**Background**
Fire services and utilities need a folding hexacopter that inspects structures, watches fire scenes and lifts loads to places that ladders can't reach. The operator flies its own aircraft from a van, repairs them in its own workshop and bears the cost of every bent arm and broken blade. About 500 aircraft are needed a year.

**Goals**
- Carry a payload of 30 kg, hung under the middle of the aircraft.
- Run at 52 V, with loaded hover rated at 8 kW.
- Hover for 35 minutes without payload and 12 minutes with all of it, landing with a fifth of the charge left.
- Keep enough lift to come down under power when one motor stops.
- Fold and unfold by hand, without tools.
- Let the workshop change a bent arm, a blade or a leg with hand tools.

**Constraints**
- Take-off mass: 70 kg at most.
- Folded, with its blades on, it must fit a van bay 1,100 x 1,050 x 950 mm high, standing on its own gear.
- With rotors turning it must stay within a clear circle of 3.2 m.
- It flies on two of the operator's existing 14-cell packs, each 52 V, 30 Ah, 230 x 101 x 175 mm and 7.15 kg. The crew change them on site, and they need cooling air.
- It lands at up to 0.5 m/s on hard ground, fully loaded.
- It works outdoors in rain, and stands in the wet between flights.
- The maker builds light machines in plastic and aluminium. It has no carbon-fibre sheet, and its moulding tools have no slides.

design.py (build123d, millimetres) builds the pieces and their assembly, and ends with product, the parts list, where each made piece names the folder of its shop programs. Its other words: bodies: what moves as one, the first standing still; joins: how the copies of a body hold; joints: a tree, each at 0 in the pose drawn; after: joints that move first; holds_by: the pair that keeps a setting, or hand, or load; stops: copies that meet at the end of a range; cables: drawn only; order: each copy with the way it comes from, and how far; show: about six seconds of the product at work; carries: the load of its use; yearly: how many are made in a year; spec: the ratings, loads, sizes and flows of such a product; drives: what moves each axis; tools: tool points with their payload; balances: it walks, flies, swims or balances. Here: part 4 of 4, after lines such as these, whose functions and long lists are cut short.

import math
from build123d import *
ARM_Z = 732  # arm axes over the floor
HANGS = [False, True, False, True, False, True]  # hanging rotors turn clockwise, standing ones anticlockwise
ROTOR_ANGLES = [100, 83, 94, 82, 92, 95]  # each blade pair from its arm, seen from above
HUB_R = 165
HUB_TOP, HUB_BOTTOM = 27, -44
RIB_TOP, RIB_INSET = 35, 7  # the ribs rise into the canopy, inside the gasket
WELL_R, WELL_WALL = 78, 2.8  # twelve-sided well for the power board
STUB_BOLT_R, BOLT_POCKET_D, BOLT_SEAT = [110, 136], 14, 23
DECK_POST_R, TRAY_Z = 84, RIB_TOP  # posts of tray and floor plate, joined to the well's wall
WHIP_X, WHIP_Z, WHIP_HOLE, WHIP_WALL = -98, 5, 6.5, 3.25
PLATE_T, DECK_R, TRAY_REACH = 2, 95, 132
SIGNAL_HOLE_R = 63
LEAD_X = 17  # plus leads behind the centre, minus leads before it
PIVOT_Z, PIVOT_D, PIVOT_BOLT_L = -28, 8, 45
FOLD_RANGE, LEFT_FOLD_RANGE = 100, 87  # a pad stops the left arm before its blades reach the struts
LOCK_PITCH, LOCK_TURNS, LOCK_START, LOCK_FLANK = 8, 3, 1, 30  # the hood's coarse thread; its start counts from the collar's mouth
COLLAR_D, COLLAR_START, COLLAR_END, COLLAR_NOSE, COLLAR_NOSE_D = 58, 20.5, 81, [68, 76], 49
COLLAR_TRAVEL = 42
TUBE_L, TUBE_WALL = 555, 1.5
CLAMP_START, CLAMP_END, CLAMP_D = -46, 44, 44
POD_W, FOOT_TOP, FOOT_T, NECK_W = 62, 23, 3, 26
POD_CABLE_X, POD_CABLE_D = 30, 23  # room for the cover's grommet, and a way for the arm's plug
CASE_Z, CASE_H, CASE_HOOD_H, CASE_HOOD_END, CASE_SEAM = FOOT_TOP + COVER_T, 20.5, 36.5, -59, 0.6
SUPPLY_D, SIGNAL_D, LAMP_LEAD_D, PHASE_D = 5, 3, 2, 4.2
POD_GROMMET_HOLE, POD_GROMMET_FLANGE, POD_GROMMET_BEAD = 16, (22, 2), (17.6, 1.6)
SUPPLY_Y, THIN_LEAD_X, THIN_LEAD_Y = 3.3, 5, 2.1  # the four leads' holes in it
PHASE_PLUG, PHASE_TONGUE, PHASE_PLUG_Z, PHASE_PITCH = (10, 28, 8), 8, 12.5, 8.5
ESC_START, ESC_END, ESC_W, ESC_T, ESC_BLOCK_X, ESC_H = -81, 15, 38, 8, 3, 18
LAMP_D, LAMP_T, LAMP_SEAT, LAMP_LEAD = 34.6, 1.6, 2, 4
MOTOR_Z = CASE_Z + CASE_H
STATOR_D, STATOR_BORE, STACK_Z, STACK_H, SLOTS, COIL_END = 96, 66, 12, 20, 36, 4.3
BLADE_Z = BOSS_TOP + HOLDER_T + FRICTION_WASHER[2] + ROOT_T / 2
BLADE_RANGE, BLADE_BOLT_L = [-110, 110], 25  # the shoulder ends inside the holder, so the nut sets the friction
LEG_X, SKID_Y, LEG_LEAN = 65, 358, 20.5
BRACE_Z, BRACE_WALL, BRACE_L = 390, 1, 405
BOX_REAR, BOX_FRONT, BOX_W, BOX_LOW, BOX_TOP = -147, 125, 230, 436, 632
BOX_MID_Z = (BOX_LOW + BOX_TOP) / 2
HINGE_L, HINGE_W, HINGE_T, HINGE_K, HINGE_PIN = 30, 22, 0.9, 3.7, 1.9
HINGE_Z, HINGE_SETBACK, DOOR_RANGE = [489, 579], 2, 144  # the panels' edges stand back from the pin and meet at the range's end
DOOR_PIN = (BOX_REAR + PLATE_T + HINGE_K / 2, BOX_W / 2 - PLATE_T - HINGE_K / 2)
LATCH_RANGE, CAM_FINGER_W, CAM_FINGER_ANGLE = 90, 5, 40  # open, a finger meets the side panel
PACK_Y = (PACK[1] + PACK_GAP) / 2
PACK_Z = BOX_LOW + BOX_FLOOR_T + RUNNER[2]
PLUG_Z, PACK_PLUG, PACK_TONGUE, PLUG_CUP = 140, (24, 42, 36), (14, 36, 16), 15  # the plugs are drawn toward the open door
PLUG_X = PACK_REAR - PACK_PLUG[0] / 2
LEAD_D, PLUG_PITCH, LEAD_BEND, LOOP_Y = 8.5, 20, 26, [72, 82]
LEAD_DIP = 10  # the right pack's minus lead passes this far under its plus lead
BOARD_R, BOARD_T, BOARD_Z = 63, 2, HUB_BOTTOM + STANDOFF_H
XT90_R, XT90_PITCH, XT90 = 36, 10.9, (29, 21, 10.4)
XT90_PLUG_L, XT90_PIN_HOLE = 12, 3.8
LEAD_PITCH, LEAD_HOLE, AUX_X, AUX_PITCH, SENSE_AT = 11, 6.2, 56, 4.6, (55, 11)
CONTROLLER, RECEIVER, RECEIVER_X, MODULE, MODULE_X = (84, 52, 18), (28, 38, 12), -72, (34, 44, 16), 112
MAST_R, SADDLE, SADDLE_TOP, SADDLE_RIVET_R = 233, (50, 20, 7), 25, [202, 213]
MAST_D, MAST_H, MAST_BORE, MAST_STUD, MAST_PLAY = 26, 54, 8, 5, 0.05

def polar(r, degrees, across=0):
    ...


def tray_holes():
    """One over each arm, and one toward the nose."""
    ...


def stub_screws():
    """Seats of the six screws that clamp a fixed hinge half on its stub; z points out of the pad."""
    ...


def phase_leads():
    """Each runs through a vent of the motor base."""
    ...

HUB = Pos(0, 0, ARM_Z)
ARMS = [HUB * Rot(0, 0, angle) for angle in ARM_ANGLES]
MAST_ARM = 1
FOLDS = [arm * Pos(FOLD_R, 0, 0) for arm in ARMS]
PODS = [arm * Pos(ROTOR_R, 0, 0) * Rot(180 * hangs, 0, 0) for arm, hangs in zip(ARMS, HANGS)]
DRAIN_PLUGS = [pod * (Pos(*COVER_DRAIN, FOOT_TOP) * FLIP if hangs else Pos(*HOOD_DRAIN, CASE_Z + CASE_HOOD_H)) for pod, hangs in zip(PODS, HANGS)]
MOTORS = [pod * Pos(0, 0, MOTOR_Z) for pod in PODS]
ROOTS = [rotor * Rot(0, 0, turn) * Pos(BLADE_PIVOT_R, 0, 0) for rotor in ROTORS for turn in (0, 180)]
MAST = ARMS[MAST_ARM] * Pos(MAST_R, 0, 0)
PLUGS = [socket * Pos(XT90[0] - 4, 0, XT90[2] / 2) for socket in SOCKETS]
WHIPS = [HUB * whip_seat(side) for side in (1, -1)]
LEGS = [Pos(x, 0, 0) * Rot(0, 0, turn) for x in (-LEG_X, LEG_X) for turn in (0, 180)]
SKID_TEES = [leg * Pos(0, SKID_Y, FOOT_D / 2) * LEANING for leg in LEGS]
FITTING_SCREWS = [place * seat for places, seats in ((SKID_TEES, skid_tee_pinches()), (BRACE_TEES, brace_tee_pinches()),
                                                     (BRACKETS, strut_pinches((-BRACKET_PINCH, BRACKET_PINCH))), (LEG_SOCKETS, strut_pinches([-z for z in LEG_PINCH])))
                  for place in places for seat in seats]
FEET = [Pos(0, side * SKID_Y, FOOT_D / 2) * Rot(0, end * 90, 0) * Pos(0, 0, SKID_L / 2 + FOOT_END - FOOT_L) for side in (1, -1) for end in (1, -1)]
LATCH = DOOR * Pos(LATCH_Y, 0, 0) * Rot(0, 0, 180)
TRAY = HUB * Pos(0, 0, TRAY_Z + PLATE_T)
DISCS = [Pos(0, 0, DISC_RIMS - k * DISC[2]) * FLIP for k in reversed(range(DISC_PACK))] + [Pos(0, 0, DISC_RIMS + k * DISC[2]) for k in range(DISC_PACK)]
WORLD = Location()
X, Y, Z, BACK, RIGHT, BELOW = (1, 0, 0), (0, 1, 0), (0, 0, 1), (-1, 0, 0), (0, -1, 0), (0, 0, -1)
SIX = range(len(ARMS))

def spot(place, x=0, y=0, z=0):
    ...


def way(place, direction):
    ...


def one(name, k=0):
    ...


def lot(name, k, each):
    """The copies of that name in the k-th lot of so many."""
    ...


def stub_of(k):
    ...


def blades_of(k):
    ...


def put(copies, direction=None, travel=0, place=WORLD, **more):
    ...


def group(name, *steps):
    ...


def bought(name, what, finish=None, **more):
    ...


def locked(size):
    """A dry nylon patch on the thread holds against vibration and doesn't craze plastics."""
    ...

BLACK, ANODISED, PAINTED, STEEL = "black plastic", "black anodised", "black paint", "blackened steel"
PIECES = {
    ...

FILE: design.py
    **bought("Cover screw", locked("ISO7380 M3x8"), STEEL),
    **bought("Panel screw", locked("ISO7380 M3x8")),
    **bought("Pad screw", locked("ISO7380 M3x8")),
    **bought("Mast screw", locked("ISO4026 M3x6")),
    **bought("Roof screw", locked("ISO7380 M3x6")),
    **bought("Stop screw", locked("ISO7380 M3x8")),
    **bought("Sleeve screw", locked("ISO7380 M4x12")),
    **bought("Bracket screw", locked("ISO7380 M4x10")),
    **bought("Retainer screw", locked("ISO7380 M5x10")),
}

ARM_COPIES = {"Moving hinge half": 1, "Arm tube": 1, "Pod grommet": 1, "Pod clamp": 1, "Pinch screw": 3, "Blind rivet": 1, "Rivet mandrel": 1, "Case cover": 1, "Cover screw": 2,
              "Speed controller": 1, "Controller case": 1, "Motor screw": 4, "Lens": 1, "Lamp board": 1, "Lens screw": 2, "Motor base": 1, "Stator": 1, "Winding": 1, "Bearing outer ring": 2,
              "Bearing circlip": 1, "Wave washer": 1, "Arm grommet": 1, "Tube end ring": 1, "Tube pin": 1, "Case gasket": 1, "Phase plug": 1, "Phase grommet": 1, "Drain plug": 1}
ROTOR_COPIES = {"Bell": 1, "Bearing inner ring": 2, "Bearing spacer": 1, "Magnet ring": 1, "Rotor yoke": 1, "Motor shaft": 1, "Retainer washer": 1, "Retainer screw": 1,
                "Blade holder": 1, "Blade cap": 1, "Holder screw": 4, "Blade bolt": 2, "Blade shim": 2, "Blade nut washer": 2, "Blade nut": 2, "Friction washer": 4}
COLLAR_OPEN = COLLAR_TRAVEL / LOCK_PITCH * 360


def stowed(k):
    """The rotor stands across its arm and both blades point toward the hub; on the left arm it is turned on, to clear the struts."""
    sense, (rotor, blades) = -1 if HANGS[k] else 1, (22, 19) if k == MAST_ARM else (0, 0)
    return {one("rotor", k): sense * (90 - rotor - ROTOR_ANGLES[k]), one("blade", 2 * k): sense * (90 + blades), one("blade", 2 * k + 1): sense * (blades - 90)}


def fold_range(k):
    return LEFT_FOLD_RANGE if k == MAST_ARM else FOLD_RANGE


def arm_bodies(k):
    arm, rotor = ([copy for name, each in copies.items() for copy in lot(name, k, each)] for copies in (ARM_COPIES, ROTOR_COPIES))
    return {one("arm", k): arm, one("collar", k): [one("Lock collar", k), one("Collar O-ring", k)], one("rotor", k): rotor, **{one("blade", 2 * k + i): [blades_of(k)[i], one("Blade bush", 2 * k + i)] for i in (0, 1)}}


def arm_joints(k):
    arm, rotor = one("arm", k), one("rotor", k)
    return [
        {"name": one("fold", k), "type": "hinge", "on": "frame", "moves": arm, "at": spot(FOLDS[k], z=PIVOT_Z), "axis": way(FOLDS[k], Y), "range": [0, fold_range(k)],
         "holds_by": [one("Lock collar", k), one("Fixed hinge half", k)], "after": {one("lock", k): COLLAR_OPEN, **stowed(k)}},
        # The collar leaves the hood's thread after three turns and is slid the last 18 mm
        {"name": one("lock", k), "type": "screw", "on": arm, "moves": one("collar", k), "at": spot(FOLDS[k], COLLAR_START), "axis": way(FOLDS[k], X), "pitch": LOCK_PITCH,
         "range": [0, COLLAR_OPEN], "comes_out": True, "holds_by": [one("Collar O-ring", k), one("Arm tube", k)]},
        {"name": rotor, "type": "hinge", "on": arm, "moves": rotor, "at": spot(MOTORS[k], z=STACK_Z), "axis": way(MOTORS[k], Z)},
        *[{"name": one("blade", i), "type": "hinge", "on": rotor, "moves": one("blade", i), "at": spot(ROOTS[i], z=BLADE_Z), "axis": way(ROOTS[i], Z),
           "range": BLADE_RANGE, "holds_by": [one("Friction washer", 2 * i + 1), one("Blade bush", i)]} for i in (2 * k, 2 * k + 1)],
    ]

def arm_stops(k):
    halves = [one("Moving hinge half", k), one("Fixed hinge half", k)]
    return [{"joint": one("fold", k), "at": 0, "between": halves},
            {"joint": one("fold", k), "at": fold_range(k), "between": [halves[0], "Fold stop-1"] if k == MAST_ARM else halves},
            {"joint": one("lock", k), "at": 0, "between": [one("Lock collar", k), halves[0]]},
            *[{"joint": one("blade", 2 * k + i), "at": at, "between": [blades_of(k)[i], one("Blade holder", k)]} for i in (0, 1) for at in BLADE_RANGE]]


def arm_joins(k):
    pairs = [("Arm tube", "Moving hinge half", "glue"), ("Tube pin", "Moving hinge half", "glue"), ("Pod clamp", "Arm tube", "clamp"), ("Speed controller", "Case cover", "glue"),
             ("Pod grommet", "Case cover", "press"), ("Lamp board", "Lens", "glue"), ("Stator", "Motor base", "glue"), ("Magnet ring", "Rotor yoke", "glue"), ("Rotor yoke", "Bell", "glue"), ("Motor shaft", "Bell", "press"),
             ("Arm plug", "Arm socket", "press"), ("Phase plug", "Speed controller", "press")]  # the plugs are held by their sprung contacts and are drawn by hand
    return [*[[one(a, k), one(b, k), how] for a, b, how in pairs], *[[bar, stub_of(k), "glue"] for bar in lot("Nut bar", k, 3)], [one("Socket collar", k), stub_of(k), "press"],
            [one("Arm socket", k), "Power board-1", "solder"], [one("Bearing outer ring", 2 * k), one("Motor base", k), "press"],
            *[[blade, bush, "overmould"] for blade, bush in zip(blades_of(k), lot("Blade bush", k, 2))]]


def leg_joins(k):
    return [*[[one(fitting, k), one("Strut", k), "clamp"] for fitting in ("Leg socket", "Box bracket", "Skid tee", "Brace tee")],
            [one("Skid tee", k), one("Skid", k % 2), "clamp"], [one("Brace tee", k), one("Brace", k // 2), "clamp"], [one("Foot", k), one("Skid", k // 2), "press"],
            [one("Nut plate", k), ("Hinge side-1", "Latch side-1")[k % 2], "glue"]]


def stub_steps(k):
    arm, seats = ARMS[k], stub_screws()
    screws, stop = lot("Sleeve screw", k, len(seats)), [put("Fold stop-1", BELOW, 20), put("Stop screw-1", BELOW, 25)] if k == MAST_ARM else []
    return [group(one("stub", k), put(stub_of(k)), put(lot("Nut bar", k, 3), X, 55, arm), put(one("Fixed hinge half", k), X, 65, arm), *[put(screws[i::3], Z, 16, arm * seats[i]) for i in range(3)],
                  put(one("Stub grommet", k), X, 65, arm), *stop, put(one("Socket collar", k), BACK, 105, arm)),
            put("@" + one("stub", k), X, 90, arm), put(lot("Crush sleeve", k, 2), Z, 65), put(lot("Stub washer", k, 2), Z, 20), put(lot("Stub bolt", k, 2), Z, 75),
            put(lot("Stub washer", k + len(ARMS), 2), BELOW, 30), put(lot("Stub nut", k, 2), BELOW, 30)]


def arm_steps(k):
    arm, pod = ARMS[k], PODS[k]
    rings = [[one(ring, 2 * k + i) for ring in ("Bearing outer ring", "Bearing inner ring")] for i in (0, 1)]
    return [
        group(one("tube", k), put(one("Moving hinge half", k)), put(one("Arm grommet", k), BACK, 25, arm), put(one("Tube end ring", k), X, 60, arm), put(one("Arm tube", k), X, 70, arm),
              put(one("Tube pin", k), RIGHT, 50, arm)),
        put("@" + one("tube", k), path=[[4 * v for v in way(arm, X)], [0, 0, -60]]), put(lot("Pivot washer", k, 2), BELOW, 25),
        put(one("Pivot bush", k), RIGHT, 20, arm), *[put(disc, RIGHT, 10, arm) for disc in lot("Disc spring", k, len(DISCS))],
        put(one("Pivot bolt", k), RIGHT, 65, arm), put(one("Pivot nut washer", k), Y, 15, arm), put(one("Pivot nut", k), Y, 15, arm),
        group(one("sleeve", k), put(one("Lock collar", k)), put(one("Collar O-ring", k), X, 10, arm)),
        put("@" + one("sleeve", k), path=[[run * v for v in way(arm, X)] for run in (COLLAR_TRAVEL, TUBE_L - 25)], lead=LOCK_PITCH, at=spot(FOLDS[k])),
        # The finished bell is balanced to G 2.5 with putty under its roof, which isn't drawn
        group(one("bell", k), put(one("Bell", k)), put(one("Motor shaft", k), Z, 50, pod), put(one("Rotor yoke", k), BELOW, 35, pod), put(one("Magnet ring", k), BELOW, 35, pod)),
        group(one("motor", k), put(one("Motor base", k)), put(rings[0], BELOW, 20, pod), put(one("Bearing circlip", k), BELOW, 12, pod),
              put(one("Bearing spacer", k), Z, 25, pod), put(one("Wave washer", k), Z, 15, pod), put(rings[1], Z, 12, pod),
              put([one("Stator", k), one("Winding", k)], Z, 50, pod), put("@" + one("bell", k), Z, 35, pod),
              put(one("Retainer washer", k), BELOW, 12, pod), put(one("Retainer screw", k), BELOW, 20, pod)),
        # The motor's plug is passed through the case's roof, and plugged in while the cover is still open
        group(one("controller", k), put(one("Case cover", k)), put(one("Pod grommet", k), BELOW, 10, pod), put(one("Speed controller", k), Z, 10, pod), put(one("Case gasket", k), Z, 40, pod),
              put(one("Phase plug", k), path=[[9 * v for v in way(pod, BACK)], [20 * v for v in way(pod, Z)]])),
        group(one("lamp", k), put(one("Lens", k)), put(one("Lamp board", k), BACK, 10, pod)),
        group(one("pod", k), put("@" + one("motor", k)), put(one("Phase grommet", k), BELOW, 15, pod), put(one("Controller case", k), BELOW, 25, pod),
              put("@" + one("controller", k), BELOW, 40, pod), put(lot("Cover screw", k, 2), BELOW, 12, pod), put(one("Drain plug", k), Z, 10, DRAIN_PLUGS[k]),
              put(one("Pod clamp", k), BELOW, 10, pod), put(lot("Motor screw", k, 4), BELOW, 60, pod)),
        put("@" + one("pod", k), X, 115, pod), put(lot("Pinch screw", k, 3), RIGHT, 25, pod), put([one("Blind rivet", k), one("Rivet mandrel", k)], RIGHT, 15, pod),
        put("@" + one("lamp", k), X, 15, pod), put(lot("Lens screw", k, 2), X, 15, pod),
        # The pod's leads are drawn through the arm into the well with their plug on, and plugged in from above
        put(one("Arm plug", k), path=[[10.5 * v for v in way(arm, X)], [0, 0, 11], [10.5 * v for v in way(arm, BACK)], [0, 0, 45]]),
    ]


def propeller_steps(k):
    """The two blades are a weighed pair; the propeller is balanced on a mandrel before it goes on its motor."""
    pod, washers = PODS[k], lot("Friction washer", k, 4)
    blades = [step for i, blade in enumerate(blades_of(k), 2 * k) for step in (group(one("moulding", i), put(one("Blade bush", i)), put(blade, Z, 15, pod)), put("@" + one("moulding", i), Z, 20, pod))]
    return [group(one("propeller", k), put(one("Blade holder", k)), put(washers[::2], Z, 20, pod), *blades, put(washers[1::2], Z, 10, pod), put(one("Blade cap", k), Z, 10, pod),
                  put(lot("Blade shim", k, 2), Z, 10, pod), put(lot("Blade bolt", k, 2), Z, 35, pod), put(lot("Blade nut washer", k, 2), BELOW, 12, pod), put(lot("Blade nut", k, 2), BELOW, 12, pod)),
            put("@" + one("propeller", k), Z, 12, pod), put(lot("Holder screw", k, 4), Z, 35, pod)]


def trestle_steps(end):
    """A pair of struts with its brace, built flat and bolted under the hub."""
    legs, steps = (2 * end, 2 * end + 1), [put(one("Brace", end))]
    for k in legs:
        strut = SKID_TEES[k]
        steps += [put(one("Brace tee", k), Y, 35, LEGS[k]), put(one("Strut", k), BELOW, 340, strut), put(one("Box bracket", k), Z, 230, strut),
                  put(one("Leg socket", k), Z, 50, strut), put(one("Skid tee", k), BELOW, 40, strut)]
    screws = [put(lot("Fitting screw", 4 * kind + k, 2), Z, 16, FITTING_SCREWS[8 * kind + 2 * k]) for kind in range(4) for k in legs]
    return [group(one("trestle", end), *steps, *screws[2:]), put("@" + one("trestle", end), BELOW, 20), put(lot("Leg screw", end, 8), BELOW, 18)], screws[:2]


TRESTLES = [trestle_steps(end) for end in (0, 1)]
LATCH_COPIES = ["Latch wing-1", "Latch O-ring-1", "Latch spacer-1", "Latch spacer-2", "Latch cam-1", "Cam washer-1", "Cam screw-1"]

# The steps leave out the laying of the cables
ORDER = [
    put("Hub-1"), put(lot("Post insert", 0, 12), Z, 10), put(lot("Post insert", 2, 6) + lot("Leg insert", 0, 16), BELOW, 12),
    *[step for k in SIX for step in stub_steps(k)],
    group("power", put("Power board-1"), put(lot("Arm socket", 0, 6), Z, 15), put("Current sensor-1", BELOW, 15),
          put(lot("Standoff", 0, 4), BELOW, 10), put(lot("Standoff screw", 1, 4), Z, 10),
          group("floor", put("Floor plate-1"), put(lot("Floor grommet", 0, 2), BELOW, 10), put(lot("Lead tie", 0, 2), Z, 10)),  # the ties are closed round the leads
          put("@floor", BELOW, 10), put(lot("Standoff screw", 0, 4), BELOW, 10)),
    put("@power", BELOW, 50), put(lot("Plate screw", 1, 6), BELOW, 12),
    *TRESTLES[0][0], *TRESTLES[1][0], put(lot("Skid", 0, 2), X, 380), *TRESTLES[0][1], *TRESTLES[1][1], *[put(one("Foot", k), Z, 70, FEET[k]) for k in range(4)],
    group("box", put("Box floor-1"), put(lot("Battery pad", 0, 4), Z, 10), put(lot("Pad screw", 0, 8), BELOW, 12), put(lot("Box rail", 0, 2), Z, 10), put(lot("Panel screw", 0, 6), BELOW, 12),
          put("Hinge side-1", Y, 10), put("Latch side-1", RIGHT, 10), put(lot("Box rail", 1, 2), Z, 15), put(lot("Panel screw", 2, 6), Y, 12), put(lot("Panel screw", 3, 6), RIGHT, 12),
          *[put(one("Nut plate", k), RIGHT, 10, LEGS[k]) for k in range(4)],
          group("roof", put("Box top-1"), put(lot("Roof bar", 0, 2), BELOW, 10), put(lot("Roof screw", 0, 8), Z, 10), put(lot("Box grommet", 0, 2), BACK, 40)),
          put("@roof", Z, 10), put(lot("Panel screw", 1, 6), Z, 12),
          group("front", put("Front panel-1"), put(lot("Battery buffer", 0, 2), BACK, 10)), put("@front", X, 10), put(lot("Panel screw", 6, 4), X, 12)),
    put("@box", BACK, 220), *[put(lot("Bracket screw", k, 4), Y, 15, LEGS[k]) for k in range(4)],
    *[step for k in SIX for step in arm_steps(k)],
    put("Status lamp-1", Z, 35),
    *[step for k in (0, 1) for step in (put(one("Antenna jack", k), path=[[10 * v for v in way(WHIPS[k], BACK)], [0, 0, 45]]), put(one("Jack nut", k), X, 10, WHIPS[k]),
                                         put(one("Radio antenna", k), X, 12, WHIPS[k]))],
    put("Mast saddle-1", Z, 10), *[put([one("Saddle rivet", k), one("Saddle rivet mandrel", k)], Z, 15) for k in (0, 1)], put("Satellite antenna-1", Z, 10), put("Mast screw-1", RIGHT, 12, MAST),
    group("deck", put("Tray-1"), put(lot("Tray grommet", 0, 7), Z, 10), put(["Damper-1", "Satellite receiver-1", "Regulator-1", "Radio-1"], Z, 15), put("Flight controller-1", Z, 15)),
    put("@deck", Z, 15), put(lot("Plate screw", 0, 6), Z, 12),
    put("Gasket-1", Z, 30), put("Canopy-1", Z, 35), put(lot("Canopy washer", 0, 6), Z, 10), put(lot("Canopy screw", 0, 6), Z, 12),
    *[step for k in SIX for step in propeller_steps(k)],
    put(lot("Battery", 0, 2), BACK, 290), put(lot("Battery strap", 0, 2), in_place="tied"), put(lot("Battery plug", 0, 2), BACK, 55),
    # The door is riveted on with the box empty, and stands open while the packs go in
    group("door", put("Door-1"), *[put([one("Side leaf", k), one("Door leaf", k)], X, 10) for k in (0, 1)], put(lot("Hinge rivet", 1, 4), BACK, 10),
          put(LATCH_COPIES[0], BACK, 12), *[put(copy, X, 12) for copy in LATCH_COPIES[1:]]),
    put("@door", turn={"at": [DOOR_PIN[0] + HINGE_W / 2, -BOX_W / 2, BOX_MID_Z], "axis": list(Z), "angle": 5}, path=[[-0.8, 9, 0], [-30, 0, 0]]),
    put(lot("Hinge rivet", 0, 4), Y, 10),
]


def cable(d, colour, *stations):
    """Each station: the body, a place, the point in it and the cable's way there."""
    return {"d": d, "finish": f"{colour} rubber", "through": [[body, spot(place, *point), way(place, heading)] for body, place, point, heading in stations]}


def arm_cables(k):
    """Supply and signal run inside stub, hinge and tube, and turn through the cover's grommet into the controller case. The supply pair passes
    the crush sleeves on one side, so that it draws out with its plug, and is twisted in the stub. All lie in waves in the tube, which give 40 mm when the arm folds.
    Plus lies at -y on every controller; a hanging pod is turned over, so its pair takes half a twist more."""
    arm, fold, pod, link, sense = ARMS[k], FOLDS[k], PODS[k], one("arm", k), -1 if HANGS[k] else 1
    knee, bend = FOOT_TOP - POD_GROMMET_FLANGE[1], POD_CABLE_X - ESC_END  # height and radius of the bends round the tube's end
    lay, low, run, quarters = 2.75, -8.5, 133, 9 if HANGS[k] else 7  # the twisted pair's radius, its height, its length and its quarter turns

    def twisted(side):
        quarter = run / quarters
        turns = [(HUB_R + 10 + quarter * i, side * 90 + 90 * i) for i in range(quarters + 1)]
        return [("frame", arm, (r, polar(lay, angle)[0], low + polar(lay, angle)[1]), (quarter, *polar(0, angle, lay * math.pi / 2))) for r, angle in turns]

    def through_tube(y, z):
        return [("frame", fold, (-45, y, z), X), ("frame", fold, (0, y, z), X), (link, fold, (22, y, z), X), *[(link, fold, (80 + 50 * i, y, -12 * (-1) ** i), X) for i in range(7)]]

    def to_controller(y):
        return [(link, pod, (ESC_END, y, knee - bend), X), (link, pod, (POD_CABLE_X, y, knee), Z), (link, pod, (POD_CABLE_X, y, CASE_Z), Z), (link, pod, (ESC_END, y, CASE_Z + bend), BACK)]

    def thin_to_controller(side):
        x, y = POD_CABLE_X + THIN_LEAD_X, side * THIN_LEAD_Y
        return [(link, pod, (x, y, knee), Z), (link, pod, (x, y, CASE_Z + 1), Z), (link, pod, (x - 11, side * 9, CASE_Z + 14), (-2, side, 0)), (link, pod, (ESC_END, side * 11, CASE_Z + 14), BACK)]

    def phase(x, y):
        """Down from the winding, and along over the controller into its plug."""
        end, r = (ESC_BLOCK_X - PHASE_PLUG[0], math.copysign(PHASE_PITCH, y) * (abs(y) > 1)), 3 * PHASE_D
        toward = Vector(end[0] - x, end[1] - y).normalized()
        return cable(PHASE_D, "black", (link, pod, (x, y, MOTOR_Z + STACK_Z - 2), BELOW), (link, pod, (x, y, MOTOR_Z + 3.5), BELOW),
                     (link, pod, (x + r * toward.X, y + r * toward.Y, MOTOR_Z + 3.5 - r), tuple(toward)), (link, pod, (*end, CASE_Z + PHASE_PLUG_Z), X))

    supply = [cable(SUPPLY_D, colour, ("frame", PLUGS[k], (XT90_PLUG_L, side * XT90_PITCH / 2, 0), X), *[("frame", arm, (r, 7, low + side * lay), X) for r in STUB_BOLT_R],
                    *twisted(side), *through_tube(sense * side * lay, low), *to_controller(side * SUPPLY_Y))
              for side, colour in ((-1, "red"), (1, "black"))]
    hole_x, hole_y = tray_holes()[k]
    side, port_x = math.copysign(1, hole_y), round(hole_x / 2)
    over_tray = [("frame", TRAY, (port_x + 1.1 * (hole_x - port_x) / 2, side * 43, 16), (hole_x, 0, 0))] if port_x else []
    signal = cable(SIGNAL_D, "grey", ("frame", TRAY, (port_x, side * (CONTROLLER[1] / 2 - 2.5), 16), (0, side, 0)), *over_tray, ("frame", arm, (SIGNAL_HOLE_R, 2, TRAY_Z + 2), BELOW),
                   ("frame", arm, (SIGNAL_HOLE_R, 2, 22), BELOW), ("frame", arm, (WELL_R - 2, 4, 8), X), ("frame", arm, (STUB_BOLT_R[0], 9, 6), X), ("frame", arm, (HUB_R, 9, 6), X),
                   *through_tube(7.5, -5), (link, pod, (-60, sense * 8, 1), X), (link, pod, (ESC_END, THIN_LEAD_Y, knee - bend - THIN_LEAD_X), X), *thin_to_controller(1))
    lamp = cable(LAMP_LEAD_D, "grey", (link, pod, (CLAMP_END + LAMP_SEAT - LAMP_T, 0, LAMP_LEAD), BACK), *thin_to_controller(-1))
    return [*supply, signal, lamp, *[phase(x, y) for x, y in phase_leads()]]


def battery_lead(side, pole, colour):
    """From the power board through tie and grommet, in a loop beside its fellow, and down the roof's notch into the plug; the loop lets the plug swing out.
    Both packs and plugs are alike, with plus at -y, so the right pair crosses."""
    start, end, floor, loop = pole * LEAD_X, PACK_Y + side * pole * PLUG_PITCH / 2, ARM_Z + HUB_BOTTOM - PLATE_T, LOOP_Y[side == pole]
    y, level, dip = LEAD_D / 2, floor - LEAD_BEND, LEAD_DIP if side < 0 < pole else 0
    stations = [((start, LEAD_PITCH / 2, ARM_Z + BOARD_Z), BELOW), ((start, y, floor + 12), BELOW), ((start, y, floor - dip), BELOW), ((start, y + LEAD_BEND, level - dip), Y),
                ((-45, loop, level - dip), BACK), ((PLUG_X + LEAD_BEND, end, level), BACK), ((PLUG_X, end, level - LEAD_BEND), BELOW),
                ((PLUG_X, end, PACK_Z + PLUG_Z + PACK_PLUG[2] / 2 - PLUG_CUP), BELOW)]
    return cable(LEAD_D, colour, *[("frame", WORLD, (x, side * y, z), (dx, side * dy, dz)) for (x, y, z), (dx, dy, dz) in stations])


def hub_cable(d, colour, *stations):
    return cable(d, colour, *[("frame", HUB, point, heading) for point, heading in stations])


def whip_lead(k):
    side, over = (1, -1)[k], RIB_TOP + 2
    return cable(1.8, "brown", ("frame", HUB, (-MODULE_X, side * MODULE[1] / 2, over + 4), (0, side, 0)), ("frame", HUB, (-MODULE_X, side * 45, over), (0, side, 0)),
                 ("frame", WHIPS[k], (-26, 0, over - WHIP_Z), X), ("frame", WHIPS[k], (-16, 0, 20), BELOW), ("frame", WHIPS[k], (-16, 0, 9), BELOW), ("frame", WHIPS[k], (-WHIP_WALL - 3, 0, 0), X))


def mast_lead(d, colour, across, inward, *rest):
    """Down the antenna's spigot, along the stub and up through the tray."""
    stub = (((HUB_R, across - 9, 6), BACK), ((STUB_BOLT_R[0], across - 9, 6), BACK), ((WELL_R - 2, across - 5, 8), BACK), ((SIGNAL_HOLE_R - inward, across - 3, 22), Z),
            ((SIGNAL_HOLE_R - inward, across - 3, TRAY_Z + 3), Z))
    return cable(d, colour, ("frame", MAST, (0, across, SADDLE_TOP - MAST_STUD), BELOW), ("frame", MAST, (0, across, 17), BELOW), ("frame", MAST, (-10, across - 2, 7), BACK),
                 *[("frame", ARMS[MAST_ARM], point, heading) for point, heading in stub], *[("frame", TRAY, point, heading) for point, heading in rest])


BOARD_TOP, NOSE, TRAY_TOP, MODULE_FACE = BOARD_Z + BOARD_T, CONTROLLER[0] / 2, TRAY_Z + PLATE_T, MODULE_X - MODULE[0] / 2

# 52 V (58.8 V full), 187 A (480 A for a second or two): two 14S 30 Ah packs in parallel, each with protection board and a plug for 300 A peak, by two pairs of 16 mm2 silicone leads
# and the current sensor to the power board. One pack's plug and leads alone bear the loaded hover.
# 52 V, 10 A in empty hover, 27 A at 63 kg and 80 A at the controller's limit, six times: power board, XT90 plug, a pair of 6 mm2 leads, the 120 A speed controller,
# a three-pole plug and three 4 mm2 leads (42 A in loaded hover, 105 A peak), the motor.
# Each controller senses its rotor from the phases (no encoder, no brake), takes its command by the grey lead, and feeds 12 V 0.1 A to its tip lamp.
# 52 V, 1 A behind the board's fuse to the regulator, which bears more than the 97 V that the surge diode lets by; from there 5 V 5 A and 12 V 3 A to the flight controller, which feeds
# the satellite receiver, the compass in the mast, the status lamp, the current sensor (5 V) and the radio (12 V). Coaxial leads join the radio to both whips and the receiver to the mast.
# A divider on the board gives the flight controller 1/21 of the packs' voltage: it warns at 50.4 V, returns home at 49 V and lands at 47.6 V.
# Each grey lead has two or more cores, and the small plugs at the modules aren't drawn
# Stop: the controllers drive only while the flight controller is armed; the remote stop, or a lost link after landing, takes their command away. Drawing both battery plugs isolates the aircraft.
CABLES = [
    *[lead for k in SIX for lead in arm_cables(k)],
    *[battery_lead(side, pole, colour) for side in (1, -1) for pole, colour in ((-1, "red"), (1, "black"))],
    *[hub_cable(2, colour, ((AUX_X, y, BOARD_TOP), Z), ((SIGNAL_HOLE_R + 3, y, 25), Z), ((SIGNAL_HOLE_R + 3, y, TRAY_TOP + 2), Z), ((SIGNAL_HOLE_R + 11, y, TRAY_TOP + 10), X),
                ((MODULE_FACE, y, TRAY_TOP + 10), X)) for y, colour in ((-AUX_PITCH / 2, "red"), (AUX_PITCH / 2, "black"))],
    hub_cable(3, "grey", ((MODULE_FACE, 10, TRAY_TOP + 10), BACK), ((NOSE, 10, TRAY_TOP + 10), BACK)),
    hub_cable(2, "grey", ((NOSE, 3, TRAY_TOP + 11), X), ((NOSE + 9, 3, TRAY_TOP + 11), X), ((SIGNAL_HOLE_R - 3, 3, TRAY_TOP + 2), BELOW), ((SIGNAL_HOLE_R - 3, 3, 28), BELOW),
              ((*SENSE_AT, 0), BELOW), ((*SENSE_AT, BOARD_TOP), BELOW)),
    hub_cable(2.5, "grey", ((NOSE, -3, TRAY_TOP + 11), X), ((NOSE + 9, -3, TRAY_TOP + 11), X), ((SIGNAL_HOLE_R - 3, -3, TRAY_TOP + 2), BELOW), ((SIGNAL_HOLE_R - 3, -3, 30), BELOW),
              ((NOSE + 6, -3, 18), BACK), ((-55, -3, 14), BACK), ((-71, -3, -2), BELOW), ((-71, -3, -11), BELOW), ((-60, -3, -22), X), ((-LEAD_X - 12, -3, -22), X)),
    *[hub_cable(d, colour, ((-NOSE, y, TRAY_TOP + 7), BACK), ((RECEIVER_X + RECEIVER[0] / 2, y, TRAY_TOP + 7), BACK)) for d, colour, y in ((1.5, "red", -3), (3, "grey", 0), (1.5, "black", 3))],
    hub_cable(3, "grey", ((-NOSE, 8, TRAY_TOP + 15), BACK), ((-75, 8, TRAY_TOP + 15), BACK), ((-MODULE_FACE, 8, TRAY_TOP + 12), BACK)),
    hub_cable(2, "grey", ((-NOSE, -15, TRAY_TOP + 15), BACK), ((-MODULE_FACE, -25, TRAY_TOP + 12), BACK), ((-128, -25, TRAY_TOP + 10), BACK), ((-148, -5, TRAY_TOP + 2), (-1, 1, 0)),
              ((-156, 0, HUB_TOP - 1), BELOW)),
    whip_lead(0), whip_lead(1),
    mast_lead(1.8, "brown", 1.1, -4, ((-8, 72, 10), BACK), ((RECEIVER_X, 40, 7), RIGHT), ((RECEIVER_X, RECEIVER[1] / 2, 7), RIGHT)),
    mast_lead(2, "grey", -1.1, 0, ((8, 50, 12), RIGHT), ((14, CONTROLLER[1] / 2 - 2.5, 16), RIGHT)),
]

SPIN = 1800
STOWED = {name: value + SPIN * name.startswith("rotor") for k in SIX for name, value in stowed(k).items()}
SHOW = [
    {"light": True, "seconds": 0.3},
    {"move": {one("rotor", k): SPIN for k in SIX}, "seconds": 2.2, "steady": True},
    {"move": {**STOWED, **{one("lock", k): COLLAR_OPEN for k in SIX}}, "seconds": 0.9},
    {"move": {one("fold", k): fold_range(k) for k in SIX}, "seconds": 1.2},
    {"move": {one("fold", k): 0 for k in SIX}, "seconds": 1},
    {"move": {**{name: SPIN * name.startswith("rotor") for name in STOWED}, **{one("lock", k): 0 for k in SIX}}, "seconds": 0.8},
]

product = {
    "name": "Folding hexacopter",
    "yearly": 500,
    "pieces": PIECES,
    "bodies": {"frame": ["Hub-1"], **{name: copies for k in SIX for name, copies in arm_bodies(k).items()},
               "door": ["Door-1", *lot("Door leaf", 0, 2), *lot("Hinge rivet", 1, 4)], "latch": LATCH_COPIES},
    "joins": [*[join for k in SIX for join in arm_joins(k)], *[join for k in range(4) for join in leg_joins(k)],
              *[[insert, "Hub-1", "press"] for insert in lot("Post insert", 0, 18) + lot("Leg insert", 0, 16)],  # knurled, and melted into the nylon
              *[[one("Battery plug", k), one("Battery", k), "press"] for k in (0, 1)],  # held by its sprung contacts, and drawn by hand
              *[[one("Battery strap", k), copy, "tie"] for k in (0, 1) for copy in ("Box top-1", "Box floor-1", one("Battery", k))],
              *[[copy, "Hub-1", "glue"] for copy in ("Gasket-1", "Status lamp-1")], *[[copy, "Box top-1", "glue"] for copy in lot("Box grommet", 0, 2)],
              # Modules, sensor and buffers stick by double-sided tape and peel off for service
              *[[copy, "Tray-1", "glue"] for copy in ("Regulator-1", "Radio-1", "Satellite receiver-1", "Damper-1")], ["Flight controller-1", "Damper-1", "glue"],
              ["Current sensor-1", "Power board-1", "glue"], *[[copy, "Front panel-1", "glue"] for copy in lot("Battery buffer", 0, 2)]],
    "joints": [*[joint for k in SIX for joint in arm_joints(k)],
               {"name": "door", "type": "hinge", "on": "frame", "moves": "door", "at": [*DOOR_PIN, BOX_MID_Z], "axis": list(BELOW), "range": [0, DOOR_RANGE], "after": {"latch": LATCH_RANGE},
                "holds_by": ["Latch cam-1", "Latch side-1"]},
               {"name": "latch", "type": "hinge", "on": "door", "moves": "latch", "at": spot(LATCH), "axis": list(BACK), "range": [0, LATCH_RANGE], "holds_by": ["Latch O-ring-1", "Door-1"]}],
    "stops": [*[stop for k in SIX for stop in arm_stops(k)], {"joint": "door", "at": DOOR_RANGE, "between": ["Door-1", "Hinge side-1"]},
              *[{"joint": "latch", "at": at, "between": ["Latch cam-1", "Latch side-1"]} for at in (0, LATCH_RANGE)]],
    "drives": [{"joint": one("rotor", k), "by": [one("Stator", k), one("Magnet ring", k)], "rated": 4, "peak": 10, "speed": 25200, "brake": False} for k in SIX],
    # One payload of 30 kg hangs from both braces
    "tools": [{"on": "Brace-1", "at": [-LEG_X, 0, BRACE_Z], "payload_kg": 15}, {"on": "Brace-2", "at": [LEG_X, 0, BRACE_Z], "payload_kg": 15}],
    "balances": True,
    "cables": CABLES,
    "order": ORDER,
    "show": SHOW,
    "carries": [{"on": ["Brace-1", "Brace-2"], "newtons": 300}],
    # 18.7 kg net and 14.3 kg of battery; a rotor pulls 55 N at 2,000 rpm, 104 N at 2,700 and, on full packs at the 80 A limit, 233 N at 4,050; the parts are sized for 250 N at 4,200
    "spec": {"grams": 33000, "volts": 52, "watts": 8000, "loads": [{"on": one("Blade holder", k), "newtons": 250, "way": list(Z)} for k in (0, 1)]},
}
